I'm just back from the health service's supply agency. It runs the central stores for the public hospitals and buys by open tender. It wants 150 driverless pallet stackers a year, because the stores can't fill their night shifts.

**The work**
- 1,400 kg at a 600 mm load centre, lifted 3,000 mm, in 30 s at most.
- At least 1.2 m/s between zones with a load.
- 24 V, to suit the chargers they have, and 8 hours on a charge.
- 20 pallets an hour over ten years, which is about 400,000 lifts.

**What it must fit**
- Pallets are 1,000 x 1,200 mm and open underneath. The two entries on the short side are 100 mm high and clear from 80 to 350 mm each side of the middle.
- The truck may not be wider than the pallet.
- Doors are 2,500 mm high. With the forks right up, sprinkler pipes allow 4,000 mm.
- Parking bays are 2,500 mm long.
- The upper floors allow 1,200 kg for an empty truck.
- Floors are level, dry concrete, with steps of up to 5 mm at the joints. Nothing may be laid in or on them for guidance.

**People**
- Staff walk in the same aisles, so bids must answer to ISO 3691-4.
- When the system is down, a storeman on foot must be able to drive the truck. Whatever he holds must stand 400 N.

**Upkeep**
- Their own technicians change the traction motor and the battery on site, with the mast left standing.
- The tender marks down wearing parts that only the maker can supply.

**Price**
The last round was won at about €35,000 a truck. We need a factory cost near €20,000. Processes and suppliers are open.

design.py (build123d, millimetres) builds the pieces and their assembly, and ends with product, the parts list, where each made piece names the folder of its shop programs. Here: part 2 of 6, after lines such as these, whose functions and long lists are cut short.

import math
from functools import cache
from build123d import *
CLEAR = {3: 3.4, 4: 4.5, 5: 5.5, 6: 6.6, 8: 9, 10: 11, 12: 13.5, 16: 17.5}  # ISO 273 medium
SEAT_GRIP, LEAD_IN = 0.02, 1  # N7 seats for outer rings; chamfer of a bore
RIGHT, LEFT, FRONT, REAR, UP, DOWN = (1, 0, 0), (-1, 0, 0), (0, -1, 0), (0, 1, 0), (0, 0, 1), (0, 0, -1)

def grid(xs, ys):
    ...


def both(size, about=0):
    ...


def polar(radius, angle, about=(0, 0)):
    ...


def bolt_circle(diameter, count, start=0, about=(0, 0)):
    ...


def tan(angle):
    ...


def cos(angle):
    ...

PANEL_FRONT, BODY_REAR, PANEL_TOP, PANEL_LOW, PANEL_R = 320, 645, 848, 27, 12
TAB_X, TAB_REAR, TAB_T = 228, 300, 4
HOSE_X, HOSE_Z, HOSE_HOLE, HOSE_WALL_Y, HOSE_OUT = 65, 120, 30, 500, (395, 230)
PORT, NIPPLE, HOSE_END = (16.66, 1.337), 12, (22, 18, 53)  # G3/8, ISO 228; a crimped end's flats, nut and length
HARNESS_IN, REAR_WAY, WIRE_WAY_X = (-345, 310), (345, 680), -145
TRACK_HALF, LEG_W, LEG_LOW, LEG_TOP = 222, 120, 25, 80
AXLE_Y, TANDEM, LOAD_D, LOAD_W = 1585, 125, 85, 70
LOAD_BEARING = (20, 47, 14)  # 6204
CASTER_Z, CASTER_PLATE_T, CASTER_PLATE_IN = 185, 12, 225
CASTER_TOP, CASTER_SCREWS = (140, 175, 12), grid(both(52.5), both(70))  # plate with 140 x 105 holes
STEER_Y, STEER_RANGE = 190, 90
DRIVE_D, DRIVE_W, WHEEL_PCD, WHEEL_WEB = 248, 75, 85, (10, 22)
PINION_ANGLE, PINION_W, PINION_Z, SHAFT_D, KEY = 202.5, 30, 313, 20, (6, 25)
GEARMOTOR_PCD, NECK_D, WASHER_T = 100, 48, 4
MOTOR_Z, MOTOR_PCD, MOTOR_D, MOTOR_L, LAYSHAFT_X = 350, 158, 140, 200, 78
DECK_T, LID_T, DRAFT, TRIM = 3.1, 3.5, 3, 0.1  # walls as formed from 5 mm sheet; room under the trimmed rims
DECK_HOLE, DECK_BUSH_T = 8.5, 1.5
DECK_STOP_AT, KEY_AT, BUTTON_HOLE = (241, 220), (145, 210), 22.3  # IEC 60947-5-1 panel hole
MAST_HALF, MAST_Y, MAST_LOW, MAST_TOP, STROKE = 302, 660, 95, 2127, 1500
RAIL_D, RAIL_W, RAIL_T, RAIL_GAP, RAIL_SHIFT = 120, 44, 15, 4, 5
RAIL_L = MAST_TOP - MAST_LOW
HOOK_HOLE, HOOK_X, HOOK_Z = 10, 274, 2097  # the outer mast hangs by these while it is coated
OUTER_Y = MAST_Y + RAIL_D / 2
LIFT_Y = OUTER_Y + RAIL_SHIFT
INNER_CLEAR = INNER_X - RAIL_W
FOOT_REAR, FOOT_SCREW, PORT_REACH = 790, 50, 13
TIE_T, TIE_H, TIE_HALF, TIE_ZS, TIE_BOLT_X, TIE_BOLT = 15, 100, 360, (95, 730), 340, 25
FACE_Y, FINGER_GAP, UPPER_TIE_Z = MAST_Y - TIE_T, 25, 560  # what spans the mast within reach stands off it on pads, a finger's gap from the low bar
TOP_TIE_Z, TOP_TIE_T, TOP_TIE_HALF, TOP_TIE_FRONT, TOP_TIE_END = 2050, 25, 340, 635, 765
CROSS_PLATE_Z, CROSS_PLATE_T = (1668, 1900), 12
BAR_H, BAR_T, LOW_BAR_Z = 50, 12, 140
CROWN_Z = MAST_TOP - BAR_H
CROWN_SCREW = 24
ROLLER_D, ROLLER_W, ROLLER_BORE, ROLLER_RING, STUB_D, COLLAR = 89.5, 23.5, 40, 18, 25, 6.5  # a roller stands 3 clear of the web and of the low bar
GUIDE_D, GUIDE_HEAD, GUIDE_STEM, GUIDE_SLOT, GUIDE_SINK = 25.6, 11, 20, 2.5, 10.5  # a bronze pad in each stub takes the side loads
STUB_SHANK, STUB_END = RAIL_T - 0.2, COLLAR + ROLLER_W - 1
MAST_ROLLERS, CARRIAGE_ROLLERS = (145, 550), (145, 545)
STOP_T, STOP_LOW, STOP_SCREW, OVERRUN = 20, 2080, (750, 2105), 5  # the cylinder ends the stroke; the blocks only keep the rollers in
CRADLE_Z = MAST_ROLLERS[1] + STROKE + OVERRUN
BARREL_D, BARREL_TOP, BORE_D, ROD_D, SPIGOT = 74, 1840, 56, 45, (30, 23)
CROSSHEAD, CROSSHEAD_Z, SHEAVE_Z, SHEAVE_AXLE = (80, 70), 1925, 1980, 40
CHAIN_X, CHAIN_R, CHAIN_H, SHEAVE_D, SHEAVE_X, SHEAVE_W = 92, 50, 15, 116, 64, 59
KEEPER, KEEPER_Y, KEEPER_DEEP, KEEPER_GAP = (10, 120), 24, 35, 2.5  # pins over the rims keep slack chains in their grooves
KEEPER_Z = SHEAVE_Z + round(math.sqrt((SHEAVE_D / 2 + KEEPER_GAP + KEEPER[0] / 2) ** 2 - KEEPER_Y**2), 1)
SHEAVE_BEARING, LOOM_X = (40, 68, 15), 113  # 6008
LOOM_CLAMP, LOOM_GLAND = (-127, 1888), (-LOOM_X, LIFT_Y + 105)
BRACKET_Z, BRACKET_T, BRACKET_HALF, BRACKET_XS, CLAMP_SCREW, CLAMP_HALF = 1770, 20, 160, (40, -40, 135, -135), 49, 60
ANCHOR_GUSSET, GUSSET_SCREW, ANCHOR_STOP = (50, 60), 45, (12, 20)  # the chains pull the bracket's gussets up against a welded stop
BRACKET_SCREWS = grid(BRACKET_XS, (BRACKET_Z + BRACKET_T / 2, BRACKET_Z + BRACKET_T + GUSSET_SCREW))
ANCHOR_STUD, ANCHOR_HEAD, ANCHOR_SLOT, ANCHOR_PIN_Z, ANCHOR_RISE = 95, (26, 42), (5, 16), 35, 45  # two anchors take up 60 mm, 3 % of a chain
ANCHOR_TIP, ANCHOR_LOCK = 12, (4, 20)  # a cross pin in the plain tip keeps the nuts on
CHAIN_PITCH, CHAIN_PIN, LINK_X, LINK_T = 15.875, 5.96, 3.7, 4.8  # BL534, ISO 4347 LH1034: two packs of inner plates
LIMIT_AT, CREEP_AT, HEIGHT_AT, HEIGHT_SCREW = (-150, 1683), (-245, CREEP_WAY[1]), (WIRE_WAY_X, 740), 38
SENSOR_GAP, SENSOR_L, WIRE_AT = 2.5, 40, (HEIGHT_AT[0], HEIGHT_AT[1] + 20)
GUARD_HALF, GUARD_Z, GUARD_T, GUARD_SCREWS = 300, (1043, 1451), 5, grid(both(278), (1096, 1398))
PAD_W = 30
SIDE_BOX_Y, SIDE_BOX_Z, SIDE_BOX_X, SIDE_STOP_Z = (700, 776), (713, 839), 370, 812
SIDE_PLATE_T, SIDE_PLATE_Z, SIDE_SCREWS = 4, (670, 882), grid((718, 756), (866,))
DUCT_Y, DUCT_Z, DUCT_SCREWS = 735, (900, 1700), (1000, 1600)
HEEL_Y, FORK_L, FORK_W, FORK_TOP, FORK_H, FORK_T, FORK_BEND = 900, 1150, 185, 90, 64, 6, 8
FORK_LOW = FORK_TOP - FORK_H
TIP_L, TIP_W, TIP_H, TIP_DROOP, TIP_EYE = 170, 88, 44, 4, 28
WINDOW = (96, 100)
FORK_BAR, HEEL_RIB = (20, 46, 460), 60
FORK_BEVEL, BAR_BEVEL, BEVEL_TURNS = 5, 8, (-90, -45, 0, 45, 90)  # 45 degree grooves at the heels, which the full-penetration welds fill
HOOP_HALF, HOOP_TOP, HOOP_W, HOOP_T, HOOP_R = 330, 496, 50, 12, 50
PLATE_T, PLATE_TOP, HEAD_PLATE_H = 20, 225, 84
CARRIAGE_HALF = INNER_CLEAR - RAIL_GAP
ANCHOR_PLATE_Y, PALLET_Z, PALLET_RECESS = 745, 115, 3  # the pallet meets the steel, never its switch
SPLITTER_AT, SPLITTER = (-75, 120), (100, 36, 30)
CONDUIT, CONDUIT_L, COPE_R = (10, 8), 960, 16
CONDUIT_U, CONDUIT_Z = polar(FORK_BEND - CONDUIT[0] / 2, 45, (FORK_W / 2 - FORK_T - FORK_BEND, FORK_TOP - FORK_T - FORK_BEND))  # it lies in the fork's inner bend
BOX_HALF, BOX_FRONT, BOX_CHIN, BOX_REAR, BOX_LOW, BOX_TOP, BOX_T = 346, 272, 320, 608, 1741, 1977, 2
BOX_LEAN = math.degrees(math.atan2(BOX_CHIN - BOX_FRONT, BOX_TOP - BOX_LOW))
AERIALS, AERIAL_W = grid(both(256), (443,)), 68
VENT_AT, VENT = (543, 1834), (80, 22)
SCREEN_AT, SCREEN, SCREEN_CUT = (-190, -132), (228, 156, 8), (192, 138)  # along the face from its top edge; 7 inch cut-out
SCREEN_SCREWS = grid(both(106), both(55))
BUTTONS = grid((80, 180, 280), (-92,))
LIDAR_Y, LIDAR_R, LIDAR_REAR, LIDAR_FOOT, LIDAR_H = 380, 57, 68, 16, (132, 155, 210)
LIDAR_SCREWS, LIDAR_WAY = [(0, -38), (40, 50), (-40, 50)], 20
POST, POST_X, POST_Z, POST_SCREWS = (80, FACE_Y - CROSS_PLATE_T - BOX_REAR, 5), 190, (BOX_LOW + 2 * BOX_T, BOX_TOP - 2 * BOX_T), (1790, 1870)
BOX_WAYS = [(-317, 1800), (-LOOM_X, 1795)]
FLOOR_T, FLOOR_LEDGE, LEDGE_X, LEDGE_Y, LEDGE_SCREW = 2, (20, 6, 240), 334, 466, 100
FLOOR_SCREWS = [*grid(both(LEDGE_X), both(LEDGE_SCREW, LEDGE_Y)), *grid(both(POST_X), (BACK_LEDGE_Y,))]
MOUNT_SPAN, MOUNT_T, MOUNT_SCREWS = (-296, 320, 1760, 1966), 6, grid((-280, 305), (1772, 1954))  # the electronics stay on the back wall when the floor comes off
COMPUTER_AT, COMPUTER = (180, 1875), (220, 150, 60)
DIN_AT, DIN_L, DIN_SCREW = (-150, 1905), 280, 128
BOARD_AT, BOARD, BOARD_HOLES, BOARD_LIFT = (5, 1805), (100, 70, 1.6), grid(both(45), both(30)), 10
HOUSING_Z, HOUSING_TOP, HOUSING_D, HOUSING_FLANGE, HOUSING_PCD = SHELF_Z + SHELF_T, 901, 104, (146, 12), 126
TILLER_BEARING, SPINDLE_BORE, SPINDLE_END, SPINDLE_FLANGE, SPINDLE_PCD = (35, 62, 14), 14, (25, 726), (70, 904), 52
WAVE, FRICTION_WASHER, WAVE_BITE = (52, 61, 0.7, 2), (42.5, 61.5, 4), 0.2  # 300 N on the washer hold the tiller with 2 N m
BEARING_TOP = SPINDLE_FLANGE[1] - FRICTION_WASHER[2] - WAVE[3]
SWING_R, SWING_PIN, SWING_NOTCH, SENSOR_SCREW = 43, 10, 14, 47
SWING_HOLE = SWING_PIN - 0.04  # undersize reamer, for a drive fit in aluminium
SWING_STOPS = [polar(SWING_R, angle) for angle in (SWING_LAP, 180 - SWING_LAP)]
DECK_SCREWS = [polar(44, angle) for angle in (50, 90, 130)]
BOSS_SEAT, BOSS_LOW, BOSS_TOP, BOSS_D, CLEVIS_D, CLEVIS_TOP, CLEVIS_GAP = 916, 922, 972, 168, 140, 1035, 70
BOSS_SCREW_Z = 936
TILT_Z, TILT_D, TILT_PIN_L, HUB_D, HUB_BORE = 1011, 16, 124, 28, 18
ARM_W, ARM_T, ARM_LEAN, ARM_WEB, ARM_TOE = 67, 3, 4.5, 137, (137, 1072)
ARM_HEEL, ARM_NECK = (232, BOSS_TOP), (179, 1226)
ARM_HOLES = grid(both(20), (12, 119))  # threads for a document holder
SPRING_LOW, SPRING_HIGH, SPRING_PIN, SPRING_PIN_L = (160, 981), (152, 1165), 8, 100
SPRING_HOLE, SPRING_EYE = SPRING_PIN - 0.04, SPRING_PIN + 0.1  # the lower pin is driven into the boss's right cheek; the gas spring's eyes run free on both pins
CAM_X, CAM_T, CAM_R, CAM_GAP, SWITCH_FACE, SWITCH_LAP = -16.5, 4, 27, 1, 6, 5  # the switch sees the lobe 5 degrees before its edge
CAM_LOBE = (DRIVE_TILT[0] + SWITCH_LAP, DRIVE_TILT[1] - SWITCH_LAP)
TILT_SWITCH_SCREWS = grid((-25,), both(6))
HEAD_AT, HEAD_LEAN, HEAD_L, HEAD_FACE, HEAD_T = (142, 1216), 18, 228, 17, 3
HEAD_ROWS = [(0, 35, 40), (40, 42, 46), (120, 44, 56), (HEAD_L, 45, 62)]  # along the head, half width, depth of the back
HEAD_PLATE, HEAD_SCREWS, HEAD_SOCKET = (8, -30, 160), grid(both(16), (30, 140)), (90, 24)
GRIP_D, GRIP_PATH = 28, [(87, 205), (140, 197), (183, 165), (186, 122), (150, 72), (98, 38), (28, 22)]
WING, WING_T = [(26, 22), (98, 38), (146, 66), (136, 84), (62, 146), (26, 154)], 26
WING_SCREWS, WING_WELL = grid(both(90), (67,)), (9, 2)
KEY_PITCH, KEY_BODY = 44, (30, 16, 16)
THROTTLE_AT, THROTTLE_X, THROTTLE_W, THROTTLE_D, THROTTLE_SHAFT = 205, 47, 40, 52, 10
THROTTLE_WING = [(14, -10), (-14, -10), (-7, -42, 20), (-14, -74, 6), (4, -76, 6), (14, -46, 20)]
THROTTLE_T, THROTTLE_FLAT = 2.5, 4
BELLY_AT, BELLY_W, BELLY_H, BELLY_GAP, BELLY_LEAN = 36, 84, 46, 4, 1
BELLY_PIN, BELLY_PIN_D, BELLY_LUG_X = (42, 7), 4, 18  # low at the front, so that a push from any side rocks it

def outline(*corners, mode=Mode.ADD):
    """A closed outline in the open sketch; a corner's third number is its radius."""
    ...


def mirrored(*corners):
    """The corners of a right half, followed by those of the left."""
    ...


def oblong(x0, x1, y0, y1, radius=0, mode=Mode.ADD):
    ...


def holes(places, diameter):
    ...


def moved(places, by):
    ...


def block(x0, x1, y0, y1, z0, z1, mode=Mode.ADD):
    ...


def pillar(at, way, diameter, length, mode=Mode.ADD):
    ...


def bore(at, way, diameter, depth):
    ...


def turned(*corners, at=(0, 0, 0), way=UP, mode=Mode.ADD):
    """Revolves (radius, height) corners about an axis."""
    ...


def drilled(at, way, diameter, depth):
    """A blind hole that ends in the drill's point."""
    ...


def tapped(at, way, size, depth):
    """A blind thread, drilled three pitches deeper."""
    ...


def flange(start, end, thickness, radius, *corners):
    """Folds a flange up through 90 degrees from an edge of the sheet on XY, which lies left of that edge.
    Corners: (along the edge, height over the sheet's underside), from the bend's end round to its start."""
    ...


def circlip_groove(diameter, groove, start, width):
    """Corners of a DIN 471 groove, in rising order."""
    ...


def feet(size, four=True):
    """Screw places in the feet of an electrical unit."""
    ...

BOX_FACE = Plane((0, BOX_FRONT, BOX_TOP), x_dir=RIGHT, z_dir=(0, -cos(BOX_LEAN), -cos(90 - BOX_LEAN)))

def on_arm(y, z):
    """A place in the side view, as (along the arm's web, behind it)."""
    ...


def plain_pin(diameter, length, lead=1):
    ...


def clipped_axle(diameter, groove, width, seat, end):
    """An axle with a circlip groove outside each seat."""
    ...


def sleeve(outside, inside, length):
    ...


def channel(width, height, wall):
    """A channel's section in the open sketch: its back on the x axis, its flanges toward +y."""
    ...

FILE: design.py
def outer_rail(side):
    """Stands on z = 0; its x points to the truck's rear on the right, to the front on the left."""
    with BuildPart() as rail:
        with BuildSketch():
            channel(RAIL_D, RAIL_W, RAIL_T)
        extrude(amount=RAIL_L)
        web = [(SIDE_SCREWS, 8)] if side > 0 else [(grid((DUCT_Y,), DUCT_SCREWS), 5)]
        for places, diameter in (([STOP_SCREW], CLEAR[10]), *web):
            for y, z in places:
                bore((side * (y - OUTER_Y), 0, z - MAST_LOW), REAR, diameter, RAIL_T)
        bore((-side * RAIL_D / 2, MAST_HALF - HOOK_X, HOOK_Z - MAST_LOW), (side, 0, 0), HOOK_HOLE, RAIL_T)
    return rail.part


def make_right_outer_rail():
    return outer_rail(1)


def make_left_outer_rail():
    return outer_rail(-1)


def inner_rail(side):
    with BuildPart() as rail:
        with BuildSketch():
            channel(RAIL_D, RAIL_W, RAIL_T)
        extrude(amount=RAIL_L)
        for z in MAST_ROLLERS:
            bore((-side * RAIL_SHIFT, 0, z - MAST_LOW), REAR, STUB_D, RAIL_T)
    return rail.part


def make_right_inner_rail():
    return inner_rail(1)


def make_left_inner_rail():
    return inner_rail(-1)


def make_mast_foot():
    with BuildPart() as foot:
        with BuildSketch():
            outline(*mirrored((MAST_HALF + 8, BODY_REAR), (MAST_HALF + 8, FOOT_REAR, 8)))
            holes(grid((0,), both(FOOT_SCREW, LIFT_Y)), 10)
            holes(grid(HEIGHT_AT[:1], both(HEIGHT_SCREW, HEIGHT_AT[1])), 5)
        extrude(amount=MAST_LOW - LEG_TOP)
    return foot.part


def make_mast_tie():
    """Its open notches drop over the hose and the height encoder's cable."""
    way, corners = HOSE_HOLE / 2 + 3, []
    for x in (WIRE_WAY_X, HOSE_X):
        corners += [(x - way, 0), (x - way, HOSE_Z - MAST_LOW + way, 15), (x + way, HOSE_Z - MAST_LOW + way, 15), (x + way, 0)]
    with BuildPart() as tie:
        with BuildSketch():
            outline((-TIE_HALF, 0, 5), *corners, (TIE_HALF, 0, 5), (TIE_HALF, TIE_H, 5), (-TIE_HALF, TIE_H, 5))
            holes(grid(both(TIE_BOLT_X), both(TIE_BOLT, TIE_H / 2)), CLEAR[12])
        extrude(amount=TIE_T)
    return tie.part


def make_upper_tie():
    """Its span dips behind the battery bay, out of a hand's reach."""
    low, top, inner = TIE_ZS[1], TIE_ZS[1] + TIE_H, MAST_HALF - RAIL_W
    with BuildPart() as tie:
        with BuildSketch():
            outline(*mirrored((MAST_HALF, UPPER_TIE_Z, 5), (MAST_HALF, low, 15), (TIE_HALF, low, 5), (TIE_HALF, top, 5), (inner, top, 5), (inner, UPPER_TIE_Z + TIE_H, 20)))
            holes(grid(both(TIE_BOLT_X), both(TIE_BOLT, low + TIE_H / 2)), CLEAR[12])
        extrude(amount=TIE_T)
    return tie.part


def make_cross_pad():
    with BuildPart() as pad:
        with BuildSketch():
            Rectangle(PAD_W, TIE_T)
        extrude(amount=CROSS_PLATE_Z[1] - CROSS_PLATE_Z[0] - 10)
    return pad.part


def make_guard_pad():
    """Takes a guard screw, so that no hole breaks the rollers' track."""
    with BuildPart() as pad:
        with BuildSketch():
            Rectangle(PAD_W, TIE_T)
        extrude(amount=PAD_W / 2, both=True)
        bore((0, -TIE_T / 2, 0), REAR, 6, TIE_T)
    return pad.part


def make_top_tie():
    with BuildPart() as tie:
        with BuildSketch():
            outline(*mirrored((TOP_TIE_HALF, TOP_TIE_FRONT, 8), (TOP_TIE_HALF, MAST_Y + 15, 20), (MAST_HALF + 14, TOP_TIE_END), (MAST_HALF + 0.3, TOP_TIE_END), (MAST_HALF + 0.3, MAST_Y)))
        extrude(amount=TOP_TIE_T)
    return tie.part


def make_cross_plate():
    with BuildPart() as plate:
        with BuildSketch():
            oblong(8 - MAST_HALF, MAST_HALF - 8, *CROSS_PLATE_Z, 4)
            holes(BRACKET_SCREWS, CLEAR[10])
            holes(grid(both(POST_X), POST_SCREWS), CLEAR[8])
            holes([LIMIT_AT], 12)
            holes([LOOM_CLAMP], 6)
            for x in both(CHAIN_X - 3):  # spanner room at the chain anchors
                oblong(x - 30, x + 30, BRACKET_Z - 40, BRACKET_Z + 70, 10, Mode.SUBTRACT)
        extrude(amount=CROSS_PLATE_T)
    return plate.part


def make_anchor_bracket():
    """Carries the chains' fixed ends and is the saddle of the cylinder."""
    with BuildPart() as bracket:
        with BuildSketch():
            outline(*mirrored((BRACKET_HALF, FACE_Y), (BRACKET_HALF, MAST_Y + 42, 8), (CLAMP_HALF, MAST_Y + 42, 10), (CLAMP_HALF, LIFT_Y - 1)))
            holes([(0, LIFT_Y)], BARREL_D)
            holes(grid(both(CHAIN_X), (LIFT_Y - CHAIN_R,)), CLEAR[16])
        extrude(amount=BRACKET_T)
        for x in BRACKET_XS:
            tapped((x, FACE_Y, BRACKET_T / 2), REAR, 10, 21)
        for x in both(CLAMP_SCREW):
            tapped((x, LIFT_Y - 1, BRACKET_T / 2), FRONT, 8, 18)
    return bracket.part


def make_anchor_gusset():
    """Stands on the bracket, with its back on the cross plate and its top under the stop."""
    depth, height = ANCHOR_GUSSET
    with BuildPart() as gusset:
        with BuildSketch():
            outline((0, 0), (depth, 0), (depth, 10), (depth - 15, height, 6), (0, height))
        extrude(amount=BRACKET_T / 2, both=True)
        tapped((0, GUSSET_SCREW, 0), RIGHT, 10, 21)
    return gusset.part


def make_anchor_stop():
    """Takes the chains' pull, so that the bracket's screws bear no shear."""
    with BuildPart() as stop:
        with BuildSketch():
            Rectangle(*ANCHOR_STOP)
        extrude(amount=BRACKET_HALF, both=True)
    return stop.part


def make_cylinder_clamp():
    with BuildPart() as clamp:
        with BuildSketch():
            outline(*mirrored((CLAMP_HALF, 1), (CLAMP_HALF, 25), (40, 25), (28, 49, 12)))
            holes([(0, 0)], BARREL_D)
        extrude(amount=BRACKET_T)
        for x in both(CLAMP_SCREW):
            bore((x, 25, BRACKET_T / 2), FRONT, CLEAR[8], 25)
    return clamp.part


def make_stop_block():
    """A cradle for a roller, with the rail's middle at x = 0."""
    half = RAIL_D / 2 - RAIL_T - 0.5
    with BuildPart() as stop:
        with BuildSketch():
            oblong(-half, half, STOP_LOW, MAST_TOP, 3)
            holes([(0, CRADLE_Z)], ROLLER_D)
            holes([(STOP_SCREW[0] - OUTER_Y, STOP_SCREW[1])], 10)
        extrude(amount=STOP_T)
    return stop.part


def make_mast_bar():
    with BuildPart() as bar:
        with BuildSketch():
            Rectangle(BAR_T, BAR_H)
        extrude(amount=INNER_CLEAR, both=True)
    return bar.part


def make_crown_plate():
    with BuildPart() as plate:
        with BuildSketch():
            Rectangle(2 * (CARRIAGE_HALF - PLATE_T - 6), RAIL_D - 2 * BAR_T)
            holes(grid(both(CROWN_SCREW), (0,)), CLEAR[12])
        extrude(amount=BAR_T)
    return plate.part


def make_stub_axle():
    """Its shank locates it in the web and fills the hole, which the carriage's pads cross; it is welded round its collar."""
    shank, journal = STUB_D / 2 - 0.1, ROLLER_BORE / 2 - 0.01
    with BuildPart() as stub:
        turned((0, -STUB_SHANK), (shank - 0.5, -STUB_SHANK), (shank, 0.5 - STUB_SHANK), (shank, 0), (26, 0), (26, COLLAR), (journal, COLLAR),
               *circlip_groove(2 * journal, 37.5, COLLAR + ROLLER_RING, 1.85), (journal, STUB_END - 0.6), (journal - 0.6, STUB_END), (0, STUB_END))
        bore((0, 0, STUB_END), DOWN, GUIDE_D + 0.4, GUIDE_SINK)
        bore((0, 0, STUB_END), DOWN, 12, STUB_END + STUB_SHANK)
    return stub.part


def make_side_guide():
    """A pad on an M12 stem; a screwdriver turns it from behind, through its stub."""
    head, neck = GUIDE_D / 2, 4.7
    with BuildPart() as guide:
        turned((0, -GUIDE_STEM), (5, -GUIDE_STEM), (6, 1 - GUIDE_STEM), (6, -3), (neck, -3), (neck, 0), (head, 0), (head, GUIDE_HEAD - 1), (head - 2, GUIDE_HEAD), (0, GUIDE_HEAD))
        block(*both(GUIDE_SLOT / 2), -head, head, -GUIDE_STEM, GUIDE_SLOT - GUIDE_STEM, Mode.SUBTRACT)
    return guide.part


def make_crosshead():
    height = CROWN_Z - CROSSHEAD_Z
    with BuildPart() as head:
        with BuildSketch():
            Rectangle(*CROSSHEAD)
        extrude(amount=height)
        bore((CROSSHEAD[0] / 2, 0, SHEAVE_Z - CROSSHEAD_Z), LEFT, SHEAVE_AXLE, CROSSHEAD[0])
        bore((0, 0, 0), UP, SPIGOT[0], SPIGOT[1] + 2)
        for at, way, diameter in (((CROSSHEAD[0] / 2, 0, SHEAVE_Z - CROSSHEAD_Z), LEFT, SHEAVE_AXLE), ((0, 0, 0), UP, SPIGOT[0])):
            turned((0, 0), (diameter / 2 + LEAD_IN, 0), (diameter / 2, LEAD_IN), (0, LEAD_IN), at=at, way=way, mode=Mode.SUBTRACT)
        bore((0, CROSSHEAD[1] / 2, SPIGOT[1] / 2), FRONT, 8, CROSSHEAD[1] / 2)
        for x in both(CROWN_SCREW):
            tapped((x, 0, height), DOWN, 12, 24)
        for y in both(KEEPER_Y):
            bore((CROSSHEAD[0] / 2, y, KEEPER_Z - CROSSHEAD_Z), LEFT, KEEPER[0], CROSSHEAD[0])
    return head.part


def make_sheave_axle():
    return clipped_axle(SHEAVE_AXLE - 0.02, 37.5, 1.85, SHEAVE_X + SHEAVE_W, SHEAVE_X + SHEAVE_W + 6)


def make_sheave_spacer():
    return sleeve(51, 41, SHEAVE_X - CROSSHEAD[0] / 2)


def make_sheave():
    """A wide groove for the leaf chain and a narrow one for the carriage's cable."""
    rim, seat, width = SHEAVE_D / 2, (SHEAVE_BEARING[1] - SEAT_GRIP) / 2, SHEAVE_BEARING[2]
    chain, loom, root = both(11, CHAIN_X - SHEAVE_X), both(5, LOOM_X - SHEAVE_X), CHAIN_R - CHAIN_H / 2
    with BuildPart() as sheave:
        turned((seat + 0.5, 0), (rim - 1, 0), (rim, 1), (rim, chain[1]), (root, chain[1]), (root, chain[0]), (rim, chain[0]),
               (rim, loom[1]), (CHAIN_R - 4, loom[1]), (CHAIN_R - 4, loom[0]), (rim, loom[0]), (rim, SHEAVE_W - 1), (rim - 1, SHEAVE_W),
               (seat + 0.5, SHEAVE_W), (seat, SHEAVE_W - 0.5), (seat, SHEAVE_W - width), (seat - 3, SHEAVE_W - width), (seat - 3, width), (seat, width), (seat, 0.5))
    return sheave.part


def make_chain_anchor():
    """Its fingers end less than half a pitch over the pin, clear of the chain's next link."""
    radius, height, tip = ANCHOR_HEAD[0] / 2, ANCHOR_HEAD[1], ANCHOR_TIP - ANCHOR_STUD
    with BuildPart() as anchor:
        turned((0, -ANCHOR_STUD), (5.5, -ANCHOR_STUD), (6.5, 1 - ANCHOR_STUD), (6.5, tip), (8, tip + 1.5), (8, 0), (radius, 0), (radius, height - 1), (radius - 1, height), (0, height))
        for x in both(LINK_X):
            block(*both(ANCHOR_SLOT[0] / 2, x), -radius, radius, height - ANCHOR_SLOT[1], height, Mode.SUBTRACT)
        bore((radius, 0, ANCHOR_PIN_Z), LEFT, 6, 2 * radius)
        bore((radius, 0, ANCHOR_TIP / 2 - ANCHOR_STUD), LEFT, ANCHOR_LOCK[0], 2 * radius)
    return anchor.part


def make_guard():
    with BuildPart() as guard:
        with BuildSketch():
            oblong(-GUARD_HALF, GUARD_HALF, *GUARD_Z, 15)
            holes(GUARD_SCREWS, 8)
        extrude(amount=GUARD_T)
    return guard.part


def make_stop_plate():
    middle = sum(SIDE_BOX_Y) / 2
    with BuildPart() as plate:
        with BuildSketch():
            oblong(SIDE_BOX_Y[0] - 3, SIDE_BOX_Y[1] + 3, *SIDE_PLATE_Z, 4)
            holes(SIDE_SCREWS, CLEAR[8])
            oblong(middle - 26, middle + 26, SIDE_STOP_Z - 60, SIDE_STOP_Z + 20, 8, Mode.SUBTRACT)
        extrude(amount=SIDE_PLATE_T)
    return plate.part


def make_stop_box():
    """Lies on its face, with the button's hole at the origin."""
    rise, depth = 2 * BOX_T, SIDE_BOX_X - MAST_HALF - SIDE_PLATE_T
    half, low, top = (SIDE_BOX_Y[1] - SIDE_BOX_Y[0]) / 2 - rise, SIDE_BOX_Z[0] - SIDE_STOP_Z + rise, SIDE_BOX_Z[1] - SIDE_STOP_Z - rise
    corners = [(-half, low), (half, low), (half, top), (-half, top)]
    with BuildPart() as box:
        with BuildSketch():
            outline(*corners)
            holes([(0, 0)], BUTTON_HOLE)
        extrude(amount=BOX_T)
        for start, end in zip(corners, corners[1:] + corners[:1]):
            length = math.dist(start, end)
            flange(start, end, BOX_T, BOX_T, (length + 1.8, rise + 2), (length + 1.8, depth), (-1.8, depth), (-1.8, rise + 2))
        bore((0, low, depth / 2), FRONT, 12, rise)
    return box.part


# ---------------------------------------------------------------- carriage


def make_carriage_plate():
    notch = both(LEG_W / 2 + 4, TRACK_HALF)
    with BuildPart() as plate:
        with BuildSketch():
            outline(*mirrored((notch[1], FORK_LOW), (notch[1], LEG_TOP + 4, 4), (notch[0], LEG_TOP + 4, 4), (notch[0], FORK_LOW), (HOOP_HALF - HOOP_T, FORK_LOW), (HOOP_HALF - HOOP_T, PLATE_TOP)))
            holes(moved(feet(SPLITTER, False), SPLITTER_AT), 5)
            holes([(0, PALLET_Z)], 12)
            holes(grid(both(TRACK_HALF - CONDUIT_U), (CONDUIT_Z,)), CONDUIT[1])
        extrude(amount=PLATE_T)
    return plate.part


def make_head_plate():
    with BuildPart() as plate:
        with BuildSketch():
            oblong(PLATE_T - CARRIAGE_HALF, CARRIAGE_HALF - PLATE_T, -HEAD_PLATE_H, 0)
        extrude(amount=PLATE_T)
    return plate.part


def make_carriage_cheek():
    front, rear, top = LIFT_Y - 35, HEEL_Y - PLATE_T, CARRIAGE_ROLLERS[1] + 35
    with BuildPart() as cheek:
        with BuildSketch():
            outline((front, MAST_LOW, 10), (rear, MAST_LOW), (rear, HOOP_TOP - HOOP_T), (LIFT_Y + 80, HOOP_TOP - HOOP_T, 20), (LIFT_Y + 40, top, 20), (front, top, 20))
            holes(grid((LIFT_Y,), CARRIAGE_ROLLERS), STUB_D)
            oblong(LIFT_Y + 5, rear - 45, PLATE_TOP + 40, PLATE_TOP + 170, 30, Mode.SUBTRACT)
        extrude(amount=PLATE_T)
    return cheek.part


def make_anchor_plate():
    half = CARRIAGE_HALF - PLATE_T
    with BuildPart() as plate:
        with BuildSketch():
            outline(*mirrored((CLAMP_HALF + 7, LIFT_Y + 60, 15), (CLAMP_HALF + 7, ANCHOR_PLATE_Y, 5), (half, ANCHOR_PLATE_Y), (half, HEEL_Y - PLATE_T)))
            holes(grid(both(CHAIN_X), (LIFT_Y + CHAIN_R,)), CLEAR[16])
            holes([LOOM_GLAND], 16)
        extrude(amount=PLATE_T)
        tapped((*WIRE_AT, 0), UP, 5, 12)
    return plate.part


def make_heel_rib():
    """Carries a fork bar's moment up the front of the carriage plate."""
    rear = HEEL_Y - PLATE_T
    with BuildPart() as rib:
        with BuildSketch():
            outline((rear, FORK_LOW), (rear, PLATE_TOP - PLATE_T), (rear - HEEL_RIB, PLATE_TOP - PLATE_T), (rear - HEEL_RIB, FORK_LOW, 20))
            holes([(rear, CONDUIT_Z)], 2 * COPE_R)  # passes a tip sensor's cable
        extrude(amount=FORK_BAR[0])
    return rib.part


def make_heel_wing():
    """Ties an outer heel rib to its cheek."""
    with BuildPart() as wing:
        with BuildSketch():
            Rectangle(HOOP_HALF - HOOP_T - CARRIAGE_HALF, HEEL_RIB)
        extrude(amount=PLATE_T)
    return wing.part


def make_hoop():
    with BuildPart() as hoop:
        with BuildSketch():
            outline(*mirrored((HOOP_HALF, HOOP_TOP, HOOP_R + HOOP_T / 2), (HOOP_HALF, LEG_LOW)))
            outline(*mirrored((HOOP_HALF - HOOP_T, HOOP_TOP - HOOP_T, HOOP_R - HOOP_T / 2), (HOOP_HALF - HOOP_T, LEG_LOW)), mode=Mode.SUBTRACT)
        extrude(amount=HOOP_W)
    return hoop.part


def make_fork(bevelled=True):
    """Lies on its back, with the heel at y = 0. The heel is bevelled round its back, bends and sides."""
    rise = FORK_BEND + FORK_T
    half, length = FORK_W / 2 - rise, FORK_L - TIP_L
    with BuildPart() as fork:
        with BuildSketch():
            oblong(-half, half, 0, length)
            with Locations(*grid((0,), both(TANDEM / 2, AXLE_Y - HEEL_Y))):
                RectangleRounded(*WINDOW, 8, mode=Mode.SUBTRACT)
        extrude(amount=FORK_T)
        for start, end in (((half, 0), (half, length)), ((-half, length), (-half, 0))):
            flange(start, end, FORK_T, FORK_BEND, (length, FORK_H), (0, FORK_H))
        for turn in BEVEL_TURNS if bevelled else ():
            x, z = polar(rise, turn - 90, (math.copysign(half, turn), rise))
            with BuildSketch(Plane((x, 0, z), x_dir=REAR, z_dir=(cos(turn), 0, cos(90 - turn)))) as groove:
                outline((-1, -1), (FORK_BEVEL + 1, -1), (-1, FORK_BEVEL + 1))
            extrude(groove.sketch, amount=FORK_W, both=True, mode=Mode.SUBTRACT)
    return fork.part


def make_fork_tip():
    rise = FORK_BEND + FORK_T
    root, nose, length = FORK_W / 2 - rise, TIP_W / 2 - rise, TIP_L - rise
    side = math.hypot(root - nose, length)
    with BuildPart() as tip:
        with BuildSketch():
            outline(*mirrored((root, 0), (nose, length)))
        extrude(amount=FORK_T)
        flange((root, 0), (nose, length), FORK_T, FORK_BEND, (side + 5, rise + 5), (side + 5, TIP_H), (2, FORK_H))
        flange((-nose, length), (-root, 0), FORK_T, FORK_BEND, (side - 2, FORK_H), (-5, TIP_H), (-5, rise + 5))
        flange((nose, length), (-nose, length), FORK_T, FORK_BEND, (2 * nose + 5, rise + 5), (2 * nose + 5, TIP_H), (-5, TIP_H), (-5, rise + 5))
        bore((0, TIP_L, TIP_EYE), FRONT, 12, FORK_T)  # for the tip sensor
    return tip.part


def make_fork_bar(bevelled=True):
    """Its heel is bevelled from both sides."""
    with BuildPart() as bar:
        with BuildSketch():
            outline((0, 0), (FORK_BAR[2] - 60, 0), (FORK_BAR[2], FORK_BAR[1] - 20), (FORK_BAR[2], FORK_BAR[1]), (0, FORK_BAR[1]))
        extrude(amount=FORK_BAR[0])
        if bevelled:
            chamfer(bar.faces().sort_by(Axis.X)[0].edges().filter_by(Axis.Y), BAR_BEVEL)
    return bar.part


def make_fork_conduit():
    """Keeps a tip sensor's cable clear of the leg and its wheels."""
    return sleeve(*CONDUIT, CONDUIT_L)


# ---------------------------------------------------------------- control box


def box_section(inset):
    """Corners of the box's side view, that far inside its skin and open below."""
    shift, radius = inset / cos(BOX_LEAN), 2 * BOX_T - inset
    chin = (BOX_CHIN + inset * cos(BOX_LEAN), BOX_LOW + inset * cos(90 - BOX_LEAN))
    return [chin, (BOX_FRONT + shift + inset * tan(BOX_LEAN), BOX_TOP - inset, radius), (BOX_REAR - inset, BOX_TOP - inset, radius), (BOX_REAR - inset, BOX_LOW)]


def make_box_shell():
    with BuildPart() as shell:
        with BuildSketch(Plane.YZ):
            outline(*box_section(0), *reversed(box_section(BOX_T)))
        extrude(amount=BOX_HALF - BOX_T, both=True)
        with BuildSketch(Plane.XY.offset(BOX_TOP)):
            with Locations(*AERIALS):
                RectangleRounded(AERIAL_W, AERIAL_W, 2)
            with Locations(*moved(LIDAR_SCREWS, (0, LIDAR_Y))):
                Circle(CLEAR[6] / 2)
            with Locations((0, LIDAR_Y + LIDAR_WAY)):
                Circle(12)
        extrude(amount=-BOX_T, mode=Mode.SUBTRACT)
        with BuildSketch(BOX_FACE):
            with Locations(SCREEN_AT):
                RectangleRounded(*SCREEN_CUT, 1)
            with Locations(*moved(SCREEN_SCREWS, SCREEN_AT)):
                Circle(CLEAR[4] / 2)
            with Locations(*BUTTONS):
                Circle(BUTTON_HOLE / 2)
        extrude(amount=-BOX_T, mode=Mode.SUBTRACT)
        for x, z in BOX_WAYS:
            bore((x, BOX_REAR, z), FRONT, 24, BOX_T)
        for x, z in MOUNT_SCREWS:
            bore((x, BOX_REAR, z), FRONT, CLEAR[5], BOX_T)
    return shell.part


def make_box_side():
    with BuildPart() as side:
        with BuildSketch():
            outline(*box_section(0))
            with Locations(VENT_AT):
                RectangleRounded(*VENT, 2, mode=Mode.SUBTRACT)
        extrude(amount=BOX_T)
    return side.part


def make_box_post():
    with BuildPart() as post:
        with BuildSketch():
            channel(*POST)
        extrude(amount=POST_Z[1] - POST_Z[0])
        for z in POST_SCREWS:
            bore((0, 0, z - POST_Z[0]), REAR, CLEAR[8], POST[2])
    return post.part


def make_floor_ledge():
    with BuildPart() as ledge:
        with BuildSketch():
            Rectangle(FLOOR_LEDGE[0], FLOOR_LEDGE[2])
            holes(grid((0,), both(LEDGE_SCREW)), 5)
        extrude(amount=FLOOR_LEDGE[1])
    return ledge.part


def make_back_ledge():
    """Stiffens the back's lower edge where the posts bear on it."""
    with BuildPart() as ledge:
        with BuildSketch():
            Rectangle(2 * (BOX_HALF - BOX_T), FLOOR_LEDGE[0])
            holes(grid(both(POST_X), (0,)), 5)
        extrude(amount=FLOOR_LEDGE[1])
    return ledge.part


def make_box_floor():
    half = BOX_HALF - BOX_T - 0.5
    with BuildPart() as floor:
        with BuildSketch():
            oblong(-half, half, BOX_CHIN + BOX_T + 0.5, BOX_REAR - BOX_T - 0.5, 2)
            holes(FLOOR_SCREWS, CLEAR[5])
            with Locations(*grid((-45, -25, -5, 15, 35), (420,))):  # air inlet
                SlotOverall(90, 6, rotation=90, mode=Mode.SUBTRACT)
        extrude(amount=FLOOR_T)
    return floor.part


def make_mounting_plate():
    with BuildPart() as plate:
        with BuildSketch():
            oblong(*MOUNT_SPAN, 6)
            holes(MOUNT_SCREWS, 5)
            holes(BOX_WAYS[1:], 46)
            holes([*moved(feet(COMPUTER), COMPUTER_AT), *grid(both(DIN_SCREW, DIN_AT[0]), DIN_AT[1:])], 4)
            holes(moved(BOARD_HOLES, BOARD_AT), 3)
        extrude(amount=MOUNT_T)
    return plate.part


def make_lidar_doubler():
    with BuildPart() as doubler:
        with BuildSketch():
            oblong(-150, 150, -LIDAR_R - 5, LIDAR_REAR + 10, 10)
            holes(LIDAR_SCREWS, CLEAR[6])
            holes([(0, LIDAR_WAY)], 28)
        extrude(amount=TAB_T)
    return doubler.part


def make_lidar_foot():
    return sleeve(16, 7, LIDAR_FOOT)


def make_interface_board():
    with BuildPart() as board:
        with BuildSketch():
            RectangleRounded(*BOARD[:2], 2)
            holes(BOARD_HOLES, 3.2)
        extrude(amount=BOARD[2])
    return board.part


# ---------------------------------------------------------------- tiller


def make_tiller_housing():
    height, body, (flange_d, flange_t) = HOUSING_TOP - HOUSING_Z, HOUSING_D / 2, HOUSING_FLANGE
    seat, width = (TILLER_BEARING[1] - SEAT_GRIP) / 2, TILLER_BEARING[2]
    upper = BEARING_TOP - width - HOUSING_Z
    with BuildPart() as housing:
        turned((seat + 0.5, 0), (flange_d / 2, 0), (flange_d / 2, flange_t - 1), (flange_d / 2 - 1, flange_t), (body, flange_t), (body, height - 1), (body - 1, height),
               (seat + 0.5, height), (seat, height - 0.5), (seat, upper), (seat - 3, upper), (seat - 3, width), (seat, width), (seat, 0.5))
        for x, y in bolt_circle(HOUSING_PCD, 4, 45):
            bore((x, y, flange_t), DOWN, CLEAR[8], flange_t)
        for x, y in DECK_SCREWS:
            tapped((x, y, height), DOWN, 6, 16)
        for x, y in SWING_STOPS:
            drilled((x, y, height), DOWN, SWING_HOLE, 31)
    return housing.part


def make_tiller_spindle():
    """z = 0 is the housing's underside; the tiller's cable runs down its bore."""
    top, flange_z, low = BOSS_SEAT - HOUSING_Z, SPINDLE_FLANGE[1] - HOUSING_Z, SPINDLE_END[1] - HOUSING_Z
    shaft, end, inside, shoulder = TILLER_BEARING[0] / 2, SPINDLE_END[0] / 2 - 0.02, SPINDLE_BORE / 2, BEARING_TOP - HOUSING_Z
    with BuildPart() as spindle:
        turned((inside, low), (end - 1, low), (end, low + 1), (end, -7), (shaft - 1, -7), (shaft, -6), *circlip_groove(TILLER_BEARING[0], 33, -1.6, 1.6),
               (shaft, shoulder), (21, shoulder), (21, flange_z), (SPINDLE_FLANGE[0] / 2, flange_z), (SPINDLE_FLANGE[0] / 2, top), (14.97, top), (14.97, top + 3), (14, top + 4), (inside, top + 4))
        for x, y in bolt_circle(SPINDLE_PCD, 4, 45):
            bore((x, y, top), DOWN, 8, top - flange_z)
    return spindle.part


def make_friction_washer():
    return sleeve(FRICTION_WASHER[1], FRICTION_WASHER[0], FRICTION_WASHER[2])

def make_tiller_boss():
    """z = 0 is its seat on the spindle."""
    low, deck, top, pin = (z - BOSS_SEAT for z in (BOSS_LOW, BOSS_TOP, CLEVIS_TOP, TILT_Z))
    wide, narrow, eye = BOSS_D / 2, CLEVIS_D / 2, (SPRING_LOW[0] - STEER_Y, SPRING_LOW[1] - BOSS_SEAT)
    with BuildPart() as boss:
        turned((15, 0), (narrow, 0), (narrow, low), (wide - 2, low), (wide, low + 2), (wide, deck - 4), (wide - 4, deck), (narrow, deck), (narrow, top - 3), (narrow - 3, top),
               (SPINDLE_BORE / 2 + 3, top), (SPINDLE_BORE / 2 + 3, 5), (15, 5))
        block(-CLEVIS_GAP / 2, CLEVIS_GAP / 2, -wide, wide, deck, top, Mode.SUBTRACT)
        bore((-narrow, 0, pin), RIGHT, TILT_D, CLEVIS_D)
        bore((0, *eye), LEFT, SPRING_EYE, narrow)
        bore((0, *eye), RIGHT, SPRING_HOLE, narrow)
        bore((-50, 0, top), DOWN, 6, top - pin)
        for x, y in bolt_circle(SPINDLE_PCD, 4, 45):
            bore((x, y, deck), DOWN, CLEAR[8], deck)
            bore((x, y, deck), DOWN, 15, BOSS_TOP - BOSS_SCREW_Z)
        drilled((0, -SWING_R, 0), UP, SWING_HOLE, 24)
        for x, y in TILT_SWITCH_SCREWS:
            tapped((x, y, deck), DOWN, 3, 8)
    return boss.part


def make_tilt_pin():
    return plain_pin(TILT_D - 0.04, TILT_PIN_L)


def make_arm_hub():
    half = CLEVIS_GAP / 2 - 0.3
    with BuildPart() as hub:
        turned((HUB_BORE / 2 + 0.5, -half), (HUB_D / 2, -half), (HUB_D / 2, half), (HUB_BORE / 2 + 0.5, half), (HUB_BORE / 2, half - 0.5), (HUB_BORE / 2, 0.5 - half))
    return hub.part


def make_tiller_cam():
    """Its lobe faces the switch below the pin while the tiller is in its driving angles."""
    with BuildPart() as cam:
        with BuildSketch():
            outline((0, 0), *(polar(2 * CAM_R, 270 - tilt) for tilt in CAM_LOBE))
            Circle(CAM_R, mode=Mode.INTERSECT)
            Circle(HUB_D / 2 + 5)
            holes([(0, 0)], HUB_D + 0.3)
        extrude(amount=CAM_T)
    return cam.part


def make_tiller_arm():
    """A channel that lies on its web. The heel meets the boss when upright, the web's toe when lowered."""
    half, pin = ARM_W / 2 - 2 * ARM_T, on_arm(STEER_Y, TILT_Z)
    side = [on_arm(*ARM_NECK), on_arm(ARM_HEEL[0], TILT_Z), on_arm(*ARM_HEEL), on_arm(ARM_HEEL[0] - 10, BOSS_TOP), (*on_arm(STEER_Y - 22, TILT_Z - 19), 16), (*on_arm(STEER_Y - 21, TILT_Z + 20), 10)]
    with BuildPart() as arm:
        with BuildSketch():
            oblong(-half, half, 0, ARM_WEB)
            holes(ARM_HOLES, 5)
        extrude(amount=ARM_T)
        flange((half, 0), (half, ARM_WEB), ARM_T, ARM_T, *side)
        flange((-half, ARM_WEB), (-half, 0), ARM_T, ARM_T, *((ARM_WEB - corner[0], *corner[1:]) for corner in reversed(side)))
        bore((-ARM_W / 2, *pin), RIGHT, HUB_D + 0.3, ARM_W)
        bore((-ARM_W / 2, *on_arm(*SPRING_HIGH)), RIGHT, SPRING_PIN, ARM_W)
    return arm.part


ARM_BACK_LEAN = math.degrees(math.atan2(ARM_HEEL[0] - ARM_NECK[0], ARM_NECK[1] - TILT_Z))


def make_arm_back():
    half = ARM_W / 2 - ARM_T
    with BuildPart() as back:
        with BuildSketch():
            oblong(-half, half, 5, math.dist((ARM_HEEL[0], TILT_Z), ARM_NECK) - 2)
        extrude(amount=ARM_T)
    return back.part


def make_head_spine():
    """The tongue that the bought head slides onto."""
    half = ARM_W / 2 - ARM_T
    with BuildPart() as spine:
        with BuildSketch():
            outline(*mirrored((half, HEAD_PLATE[1]), (half, -2), (half - 2, 0), (half - 2, HEAD_PLATE[2], 10)))
            holes(HEAD_SCREWS, CLEAR[4])
        extrude(amount=HEAD_PLATE[0])
    return spine.part


# ---------------------------------------------------------------- bought tiller head


@cache
def head_form(inset):
    """The tiller head along Y, with its two loops and their wings; with an inset, the room inside it."""
    end, tip = HEAD_L - inset, GRIP_PATH[0][0] + inset
    with BuildPart() as grip:
        with BuildLine() as path:
            Spline(*GRIP_PATH, tangents=(RIGHT, LEFT))
        with BuildSketch(Plane((*GRIP_PATH[0], 0), x_dir=UP, z_dir=RIGHT)):
            Circle(GRIP_D / 2 - inset)
        sweep(path=path.line)
        with BuildSketch(Plane.XZ.offset(-THROTTLE_AT)):
            outline((tip - 9, -GRIP_D), (tip + 2, -GRIP_D), (tip + 0.5, 0), (tip + 2, GRIP_D), (tip - 9, GRIP_D))
        extrude(amount=GRIP_D, both=True, mode=Mode.SUBTRACT)
        with BuildPart() as wing:
            with BuildSketch():
                outline(*WING)
                if inset:
                    offset(amount=-inset, kind=Kind.INTERSECTION)
            extrude(amount=WING_T / 2 - inset, both=True, taper=DRAFT)
            fillet([edge for edge in wing.edges() if abs(edge.center().Z) > WING_T / 2 - inset - 0.1], 4 - inset)
    with BuildPart() as form:
        for at, half, depth in HEAD_ROWS:
            with BuildSketch(Plane.XZ.offset(-at)):
                half -= inset
                outline(*mirrored((half - HEAD_FACE * tan(DRAFT), inset - HEAD_FACE, 8 - inset), (half, 0), (half - depth * tan(DRAFT), depth - inset, 14 - inset)))
        loft()
        with BuildSketch(Plane.YZ):
            outline((0.1, 0), (80 * tan(DRAFT), -80), (end - 80 * tan(DRAFT), -80), (end - 0.1, 0), (end - 0.1 - 80 * tan(BELLY_LEAN), 80), (80 * tan(DRAFT), 80))
        extrude(amount=60, both=True, mode=Mode.INTERSECT)
        add([grip.part, grip.part.mirror(Plane.YZ)])
    return form.part


WING_EDGE = Plane((*((a + b) / 2 for a, b in zip(*WING[3:5])), 0), x_dir=(WING[3][0] - WING[4][0], WING[3][1] - WING[4][1], 0), z_dir=(WING[4][1] - WING[3][1], WING[3][0] - WING[4][0], 0))
KEY_SEATS = [turn * WING_EDGE.location * Pos(x, 0) for x in both(KEY_PITCH / 2) for turn in (Rot(0, 180, 0), Location())]
BELLY_SEAT = Pos(0, HEAD_L - 0.1, 0) * Rot(BELLY_LEAN - 90, 0, 0) * Pos(0, -BELLY_AT, 0)
BELLY_TAIL = (BELLY_PIN[0] - BELLY_AT + HEAD_ROWS[-1][2], BELLY_PIN[1] - BELLY_GAP)
BELLY_SWING = round(math.degrees(math.asin(BELLY_PIN[1] / math.hypot(*BELLY_TAIL)) - math.atan2(BELLY_TAIL[1], BELLY_TAIL[0])), 2)


def screw_well(x, y, seat):
    with BuildPart() as well:
        turned((0, seat + HEAD_T), (4.2, seat + HEAD_T), (4.2 + 70 * tan(1), seat + 70), (0, seat + 70), at=(x, y, 0))
    return well.part


def head_shell(side):
    """One half of the head: the screws pass the back and the spine, into the front."""
    outside, inside, seat = head_form(0), head_form(HEAD_T), HEAD_PLATE[0] / 2
    with BuildPart() as shell:
        add(outside)
        add(inside, mode=Mode.SUBTRACT)
        for x, y in HEAD_SCREWS:
            radius = 6.4 if side > 0 else 4.6
            turned((0, seat), (radius, seat), (radius + 70 * tan(1), seat + 70), (0, seat + 70), at=(x, y, 0), way=(0, 0, side))
        block(-10, 10, HEAD_SOCKET[0], HEAD_SOCKET[0] + 20, HEAD_SOCKET[1] - 8, 70)  # keyed socket
        add(outside, mode=Mode.INTERSECT)
        split(bisect_by=Plane.XY, keep=Keep.TOP if side > 0 else Keep.BOTTOM)
        for place in KEY_SEATS:
            with BuildSketch(Plane(place)):
                outline(*mirrored((KEY_BODY[0] / 2, -KEY_BODY[1] / 2), (KEY_BODY[0] / 2 + 0.4, 0), (KEY_BODY[0] / 2, KEY_BODY[1] / 2)))
            extrude(amount=HEAD_T + 1, both=True, mode=Mode.SUBTRACT)
        bore((-GRIP_PATH[0][0] - 8, THROTTLE_AT, 0), RIGHT, THROTTLE_SHAFT + 0.1, 2 * GRIP_PATH[0][0] + 16)
        for x, y in HEAD_SCREWS:
            bore((x, y, side * seat), (0, 0, side), CLEAR[4] if side > 0 else 4, 10.5)
            if side > 0:
                add(screw_well(x, y, seat), mode=Mode.SUBTRACT)
    return shell.part


def belly_lugs():
    """The belly button's hinge, and the lip that its front edge rests on."""
    front = BELLY_AT + HEAD_FACE
    with BuildPart() as lugs:
        for x in both(BELLY_LUG_X):
            block(x - 4, x + 4, *both(3.5, BELLY_PIN[0]), -2, BELLY_PIN[1])
            pillar((x - 4, *BELLY_PIN), RIGHT, 7, 8)
        bore((-BELLY_W / 2, *BELLY_PIN), RIGHT, BELLY_PIN_D + 0.1, BELLY_W)
        block(-20, 20, front - 5, front - 1.5, -2, BELLY_GAP)
    return lugs.part


def make_head_front():
    shell, lugs = head_shell(-1), belly_lugs()
    with BuildPart() as front:
        add(shell)
        add(BELLY_SEAT * lugs)
        for x, y in WING_SCREWS:  # the unit's own screws, sunk in their wells
            radius, depth = WING_WELL[0] / 2, WING_WELL[1]
            turned((0, 0), (radius, 0), (radius, depth), (radius - 1, depth), (radius - 2, depth / 2), (0, depth / 2), at=(x, y, -WING_T / 2), mode=Mode.SUBTRACT)
    return front.part


def make_head_back():
    return head_shell(1)


def throttle_form(inset):
    """A butterfly that stands on its open side, its wing toward -y and curled toward the head's end."""
    height, foot = THROTTLE_W - inset, THROTTLE_D / 2 - inset
    with BuildPart() as form:
        with BuildSketch():
            outline(*THROTTLE_WING)
            if inset:
                offset(amount=-inset, kind=Kind.INTERSECTION)
        extrude(amount=height - 7, taper=1.5)
        fillet(form.faces().sort_by(Axis.Z)[-1].edges(), 3.5 - inset)
        turned((0, 0), (foot, 0), (foot - 0.4, THROTTLE_W / 2, 20 - inset), (GRIP_D / 2 + 4 - inset, height, 3.5 - inset), (0, height))
    return form.part


def make_left_throttle():
    outside, inside = throttle_form(0), throttle_form(THROTTLE_T)
    with BuildPart() as lever:
        add(outside)
        add(inside, mode=Mode.SUBTRACT)
        turned((0, 12), (7, 12), (7.4, THROTTLE_W), (0, THROTTLE_W))
        with BuildSketch(Plane.XY.offset(THROTTLE_W)):
            Circle(THROTTLE_SHAFT / 2)
            oblong(-THROTTLE_SHAFT, THROTTLE_SHAFT, -THROTTLE_SHAFT, -THROTTLE_FLAT, mode=Mode.SUBTRACT)
        extrude(amount=-THROTTLE_W, taper=-0.55, mode=Mode.SUBTRACT)
    return lever.part


def make_right_throttle():
    left = make_left_throttle()
    with BuildPart() as lever:
        add(left)
        mirror(about=Plane.YZ, mode=Mode.REPLACE)
    return lever.part


def belly_form(inset):
    """Stands on its open side, with the truck's front toward +y."""
    front, back, half = BELLY_AT + HEAD_FACE - inset, BELLY_AT - HEAD_ROWS[-1][2] + inset, BELLY_W / 2 - inset
    with BuildPart() as form:
        with BuildSketch(Plane.YZ):
            outline((front - 1, 0), (front - 9, BELLY_H - 23 - inset, 28 - inset), (back + 4, BELLY_H + 5 - inset, 24 - inset), (back, 0))
        extrude(amount=half + 1, both=True)
        with BuildSketch(Plane.XZ):
            outline(*mirrored((half, 0), (half - 2 * BELLY_H * tan(2), 2 * BELLY_H)))
        extrude(amount=BELLY_W, both=True, mode=Mode.INTERSECT)
        fillet([edge for edge in form.edges() if abs(edge.center().X) > half / 2 and edge.center().Z > 0.1], 17 - inset)
    return form.part


def make_belly_button():
    outside, inside = belly_form(0), belly_form(HEAD_T)
    with BuildPart() as button:
        add(outside)
        add(inside, mode=Mode.SUBTRACT)
        pillar((-BELLY_W / 2, BELLY_PIN[0], BELLY_PIN[1] - BELLY_GAP), RIGHT, BELLY_PIN_D, BELLY_W)
        add(outside, mode=Mode.INTERSECT)
    return button.part


# ---------------------------------------------------------------- standard parts

CAP_HEAD = {3: 5.5, 4: 7, 5: 8.5, 6: 10, 8: 13, 10: 16, 12: 18}  # ISO 4762
BUTTON_HEAD = {4: 7.6, 5: 9.5, 6: 10.5, 8: 14, 10: 17.5}  # ISO 7380
SUNK_HEAD = 2.24  # ISO 10642, in diameters


@cache
def make_screw(standard, size, length):
    radius, lead = size / 2, min(0.12 * size, 0.6)
    if standard == "ISO4762":
        head, top = CAP_HEAD[size] / 2, size
        crown = [(head, 0), (head, 0.9 * top), (0.9 * head, top), (0, top)]
    elif standard == "ISO7380":
        head, top = BUTTON_HEAD[size] / 2, 0.55 * size
        crown = [(head, 0), (head, 0.15 * top), (0.8 * head, 0.66 * top, 0.3 * size), (0.42 * head, top), (0, top)]
    elif standard == "ISO10642":
        top, crown = 0, [(SUNK_HEAD * radius, 0), (0, 0)]
    else:
        top, crown = 0, [(0, 0)]
    neck = radius * (1 - SUNK_HEAD) if standard == "ISO10642" else 0
    with BuildPart() as screw:
        turned((0, -length), (radius - lead, -length), (radius, lead - length), (radius, neck), *crown)
        with BuildSketch(Plane.XY.offset(top)):
            RegularPolygon(size * {"ISO4762": 0.4, "ISO7380": 0.31, "ISO10642": 0.33, "ISO4026": 0.25}[standard], 6, major_radius=False)
        extrude(amount=-size * (0.55 if standard == "ISO4762" else 0.33), mode=Mode.SUBTRACT)
    return screw.part


def make_dowel(diameter, length):
    with BuildPart() as dowel:
        pillar((0, 0, 0), UP, diameter, length)
        chamfer(dowel.edges().filter_by(GeomType.CIRCLE), diameter / 10)
    return dowel.part


def make_spring_pin(diameter, length):
    with BuildPart() as pin:
        with BuildSketch():
            Circle(diameter / 2)
            holes([(0, 0)], 0.6 * diameter)
            oblong(0, diameter, -0.3, 0.3, mode=Mode.SUBTRACT)
        extrude(amount=length)
    return pin.part


def make_pinion_washer():
    sink = SUNK_HEAD * 3
    with BuildPart() as washer:
        turned((sink, 0), (14, 0), (14, WASHER_T), (CLEAR[6] / 2, WASHER_T), (CLEAR[6] / 2, sink - CLEAR[6] / 2))
    return washer.part


def make_wave_spring():
    inside, outside, strip, height = WAVE
    crest, reach = height + WAVE_BITE - strip, (inside + outside) / 4 * cos(45)
    wave = [(-outside / 2 - 1, crest), (-reach, 0), (0, crest), (reach, 0), (outside / 2 + 1, crest)]
    with BuildPart() as spring:
        with BuildSketch(Plane.XZ):
            with BuildLine():
                for rise in (0, strip):
                    for start, end in zip(wave, wave[1:]):
                        Bezier(*moved([start, ((start[0] + end[0]) / 2, start[1]), ((start[0] + end[0]) / 2, end[1]), end], (0, rise)))
                for x, z in wave[::4]:
                    Line((x, z), (x, z + strip))
            make_face()
        extrude(amount=outside, both=True)
        turned((inside / 2, -1), (outside / 2, -1), (outside / 2, height + 1), (inside / 2, height + 1), mode=Mode.INTERSECT)
    return spring.part


def make_hose_end():
    """The swivel nut and ferrule of a crimped end, with the nut's mouth at z = 0."""
    flats, nut, length = HOSE_END
    with BuildPart() as end:
        with BuildSketch():
            RegularPolygon(flats / 2, 6, major_radius=False)
        extrude(amount=nut)
        pillar((0, 0, 0), UP, flats - 1, length)
        bore((0, 0, 0), UP, PORT[0], NIPPLE - 1)
        bore((0, 0, 0), UP, 7, length)
    return end.part


def make_gland(size, flats, cable):
    with BuildPart() as gland:
        with BuildSketch():
            RegularPolygon(flats / 2, 6, major_radius=False)
        extrude(amount=5)
        turned((0, -8), (size / 2, -8), (size / 2, 0), (flats / 2, 0), (flats / 2, flats + 4, 5), (0, flats + 4))
        bore((0, 0, -8), UP, cable + 0.2, flats + 12)
    return gland.part


def make_loom_clamp():
    """Stands on its foot, with its screw on the z axis."""
    reach, height = -LOOM_X - LOOM_CLAMP[0], LIFT_Y - CHAIN_R - FACE_Y
    with BuildPart() as clamp:
        block(-reach - 8, 8, -10, 10, 0, height + 7)
        bore((0, 0, 0), UP, CLEAR[6], height + 7)
        bore((-reach, -10, height), REAR, 6.2, 20)
    return clamp.part


def make_nut(size, flats, height):
    with BuildPart() as nut:
        with BuildSketch():
            RegularPolygon(flats / 2, 6, major_radius=False)
            holes([(0, 0)], size)
        extrude(amount=height)
    return nut.part


def make_circlip(groove, outside, thickness):
    with BuildPart() as clip:
        with BuildSketch():
            Circle(outside / 2)
            holes([(0, 0)], groove)
            oblong(0, outside, -1.5, 1.5, mode=Mode.SUBTRACT)
        extrude(amount=thickness)
    return clip.part


def make_inner_ring(bearing):
    return sleeve(bearing[0] + 0.32 * (bearing[1] - bearing[0]), bearing[0], bearing[2])


def make_outer_ring(bearing):
    return sleeve(bearing[1], bearing[0] + 0.32 * (bearing[1] - bearing[0]) + 0.6, bearing[2])


def make_key():
    with BuildPart() as key:
        with BuildSketch(Plane.YZ):
            SlotOverall(KEY[1], KEY[0], rotation=90)
        extrude(amount=KEY[0])
    return key.part


def key_seat(z):
    with BuildSketch(Plane.YZ.offset(SHAFT_D / 2 - 3.5)) as seat:
        with Locations((0, z)):
            SlotOverall(KEY[1], KEY[0], rotation=90)
    extrude(seat.sketch, amount=KEY[0], mode=Mode.SUBTRACT)


def make_wall_bush(wall, rim):
    """Lets a screw be tightened without crushing a formed wall."""
    with BuildPart() as bush:
        turned((3.2, 0), (4, 0), (4, wall), (rim / 2, wall), (rim / 2, wall + DECK_BUSH_T), (3.2, wall + DECK_BUSH_T))
    return bush.part


def make_grommet(hole):
    with BuildPart() as grommet:
        turned((hole / 2 - 1.5, -7), (0.51 * hole - 0.8, -7), (0.51 * hole, -6.2), (0.51 * hole, 0), (hole / 2 + 3, 0), (hole / 2 + 3, 2), (hole / 2 - 1.5, 2))
    return grommet.part


def make_standoff():
    with BuildPart() as standoff:
        with BuildSketch():
            RegularPolygon(2.75, 6, major_radius=False)
        extrude(amount=BOARD_LIFT)
        pillar((0, 0, 0), DOWN, 3, 4)
        bore((0, 0, BOARD_LIFT), DOWN, 3, 7)
    return standoff.part


# ---------------------------------------------------------------- bought running gear and drives

AXLE_Z = DRIVE_D / 2
MOTOR_TOP = MOTOR_Z + MOTOR_L


def make_load_wheel():
    seat, half, width = (LOAD_BEARING[1] - SEAT_GRIP) / 2, LOAD_W / 2, LOAD_BEARING[2]
    with BuildPart() as wheel:
        turned((seat, -half), (LOAD_D / 2, -half, 4), (LOAD_D / 2, half, 4), (seat, half), (seat, half - width), (seat - 3, half - width), (seat - 3, width - half), (seat, width - half))
    return wheel.part


CASTER_HEAD = CASTER_Z - CASTER_TOP[2]
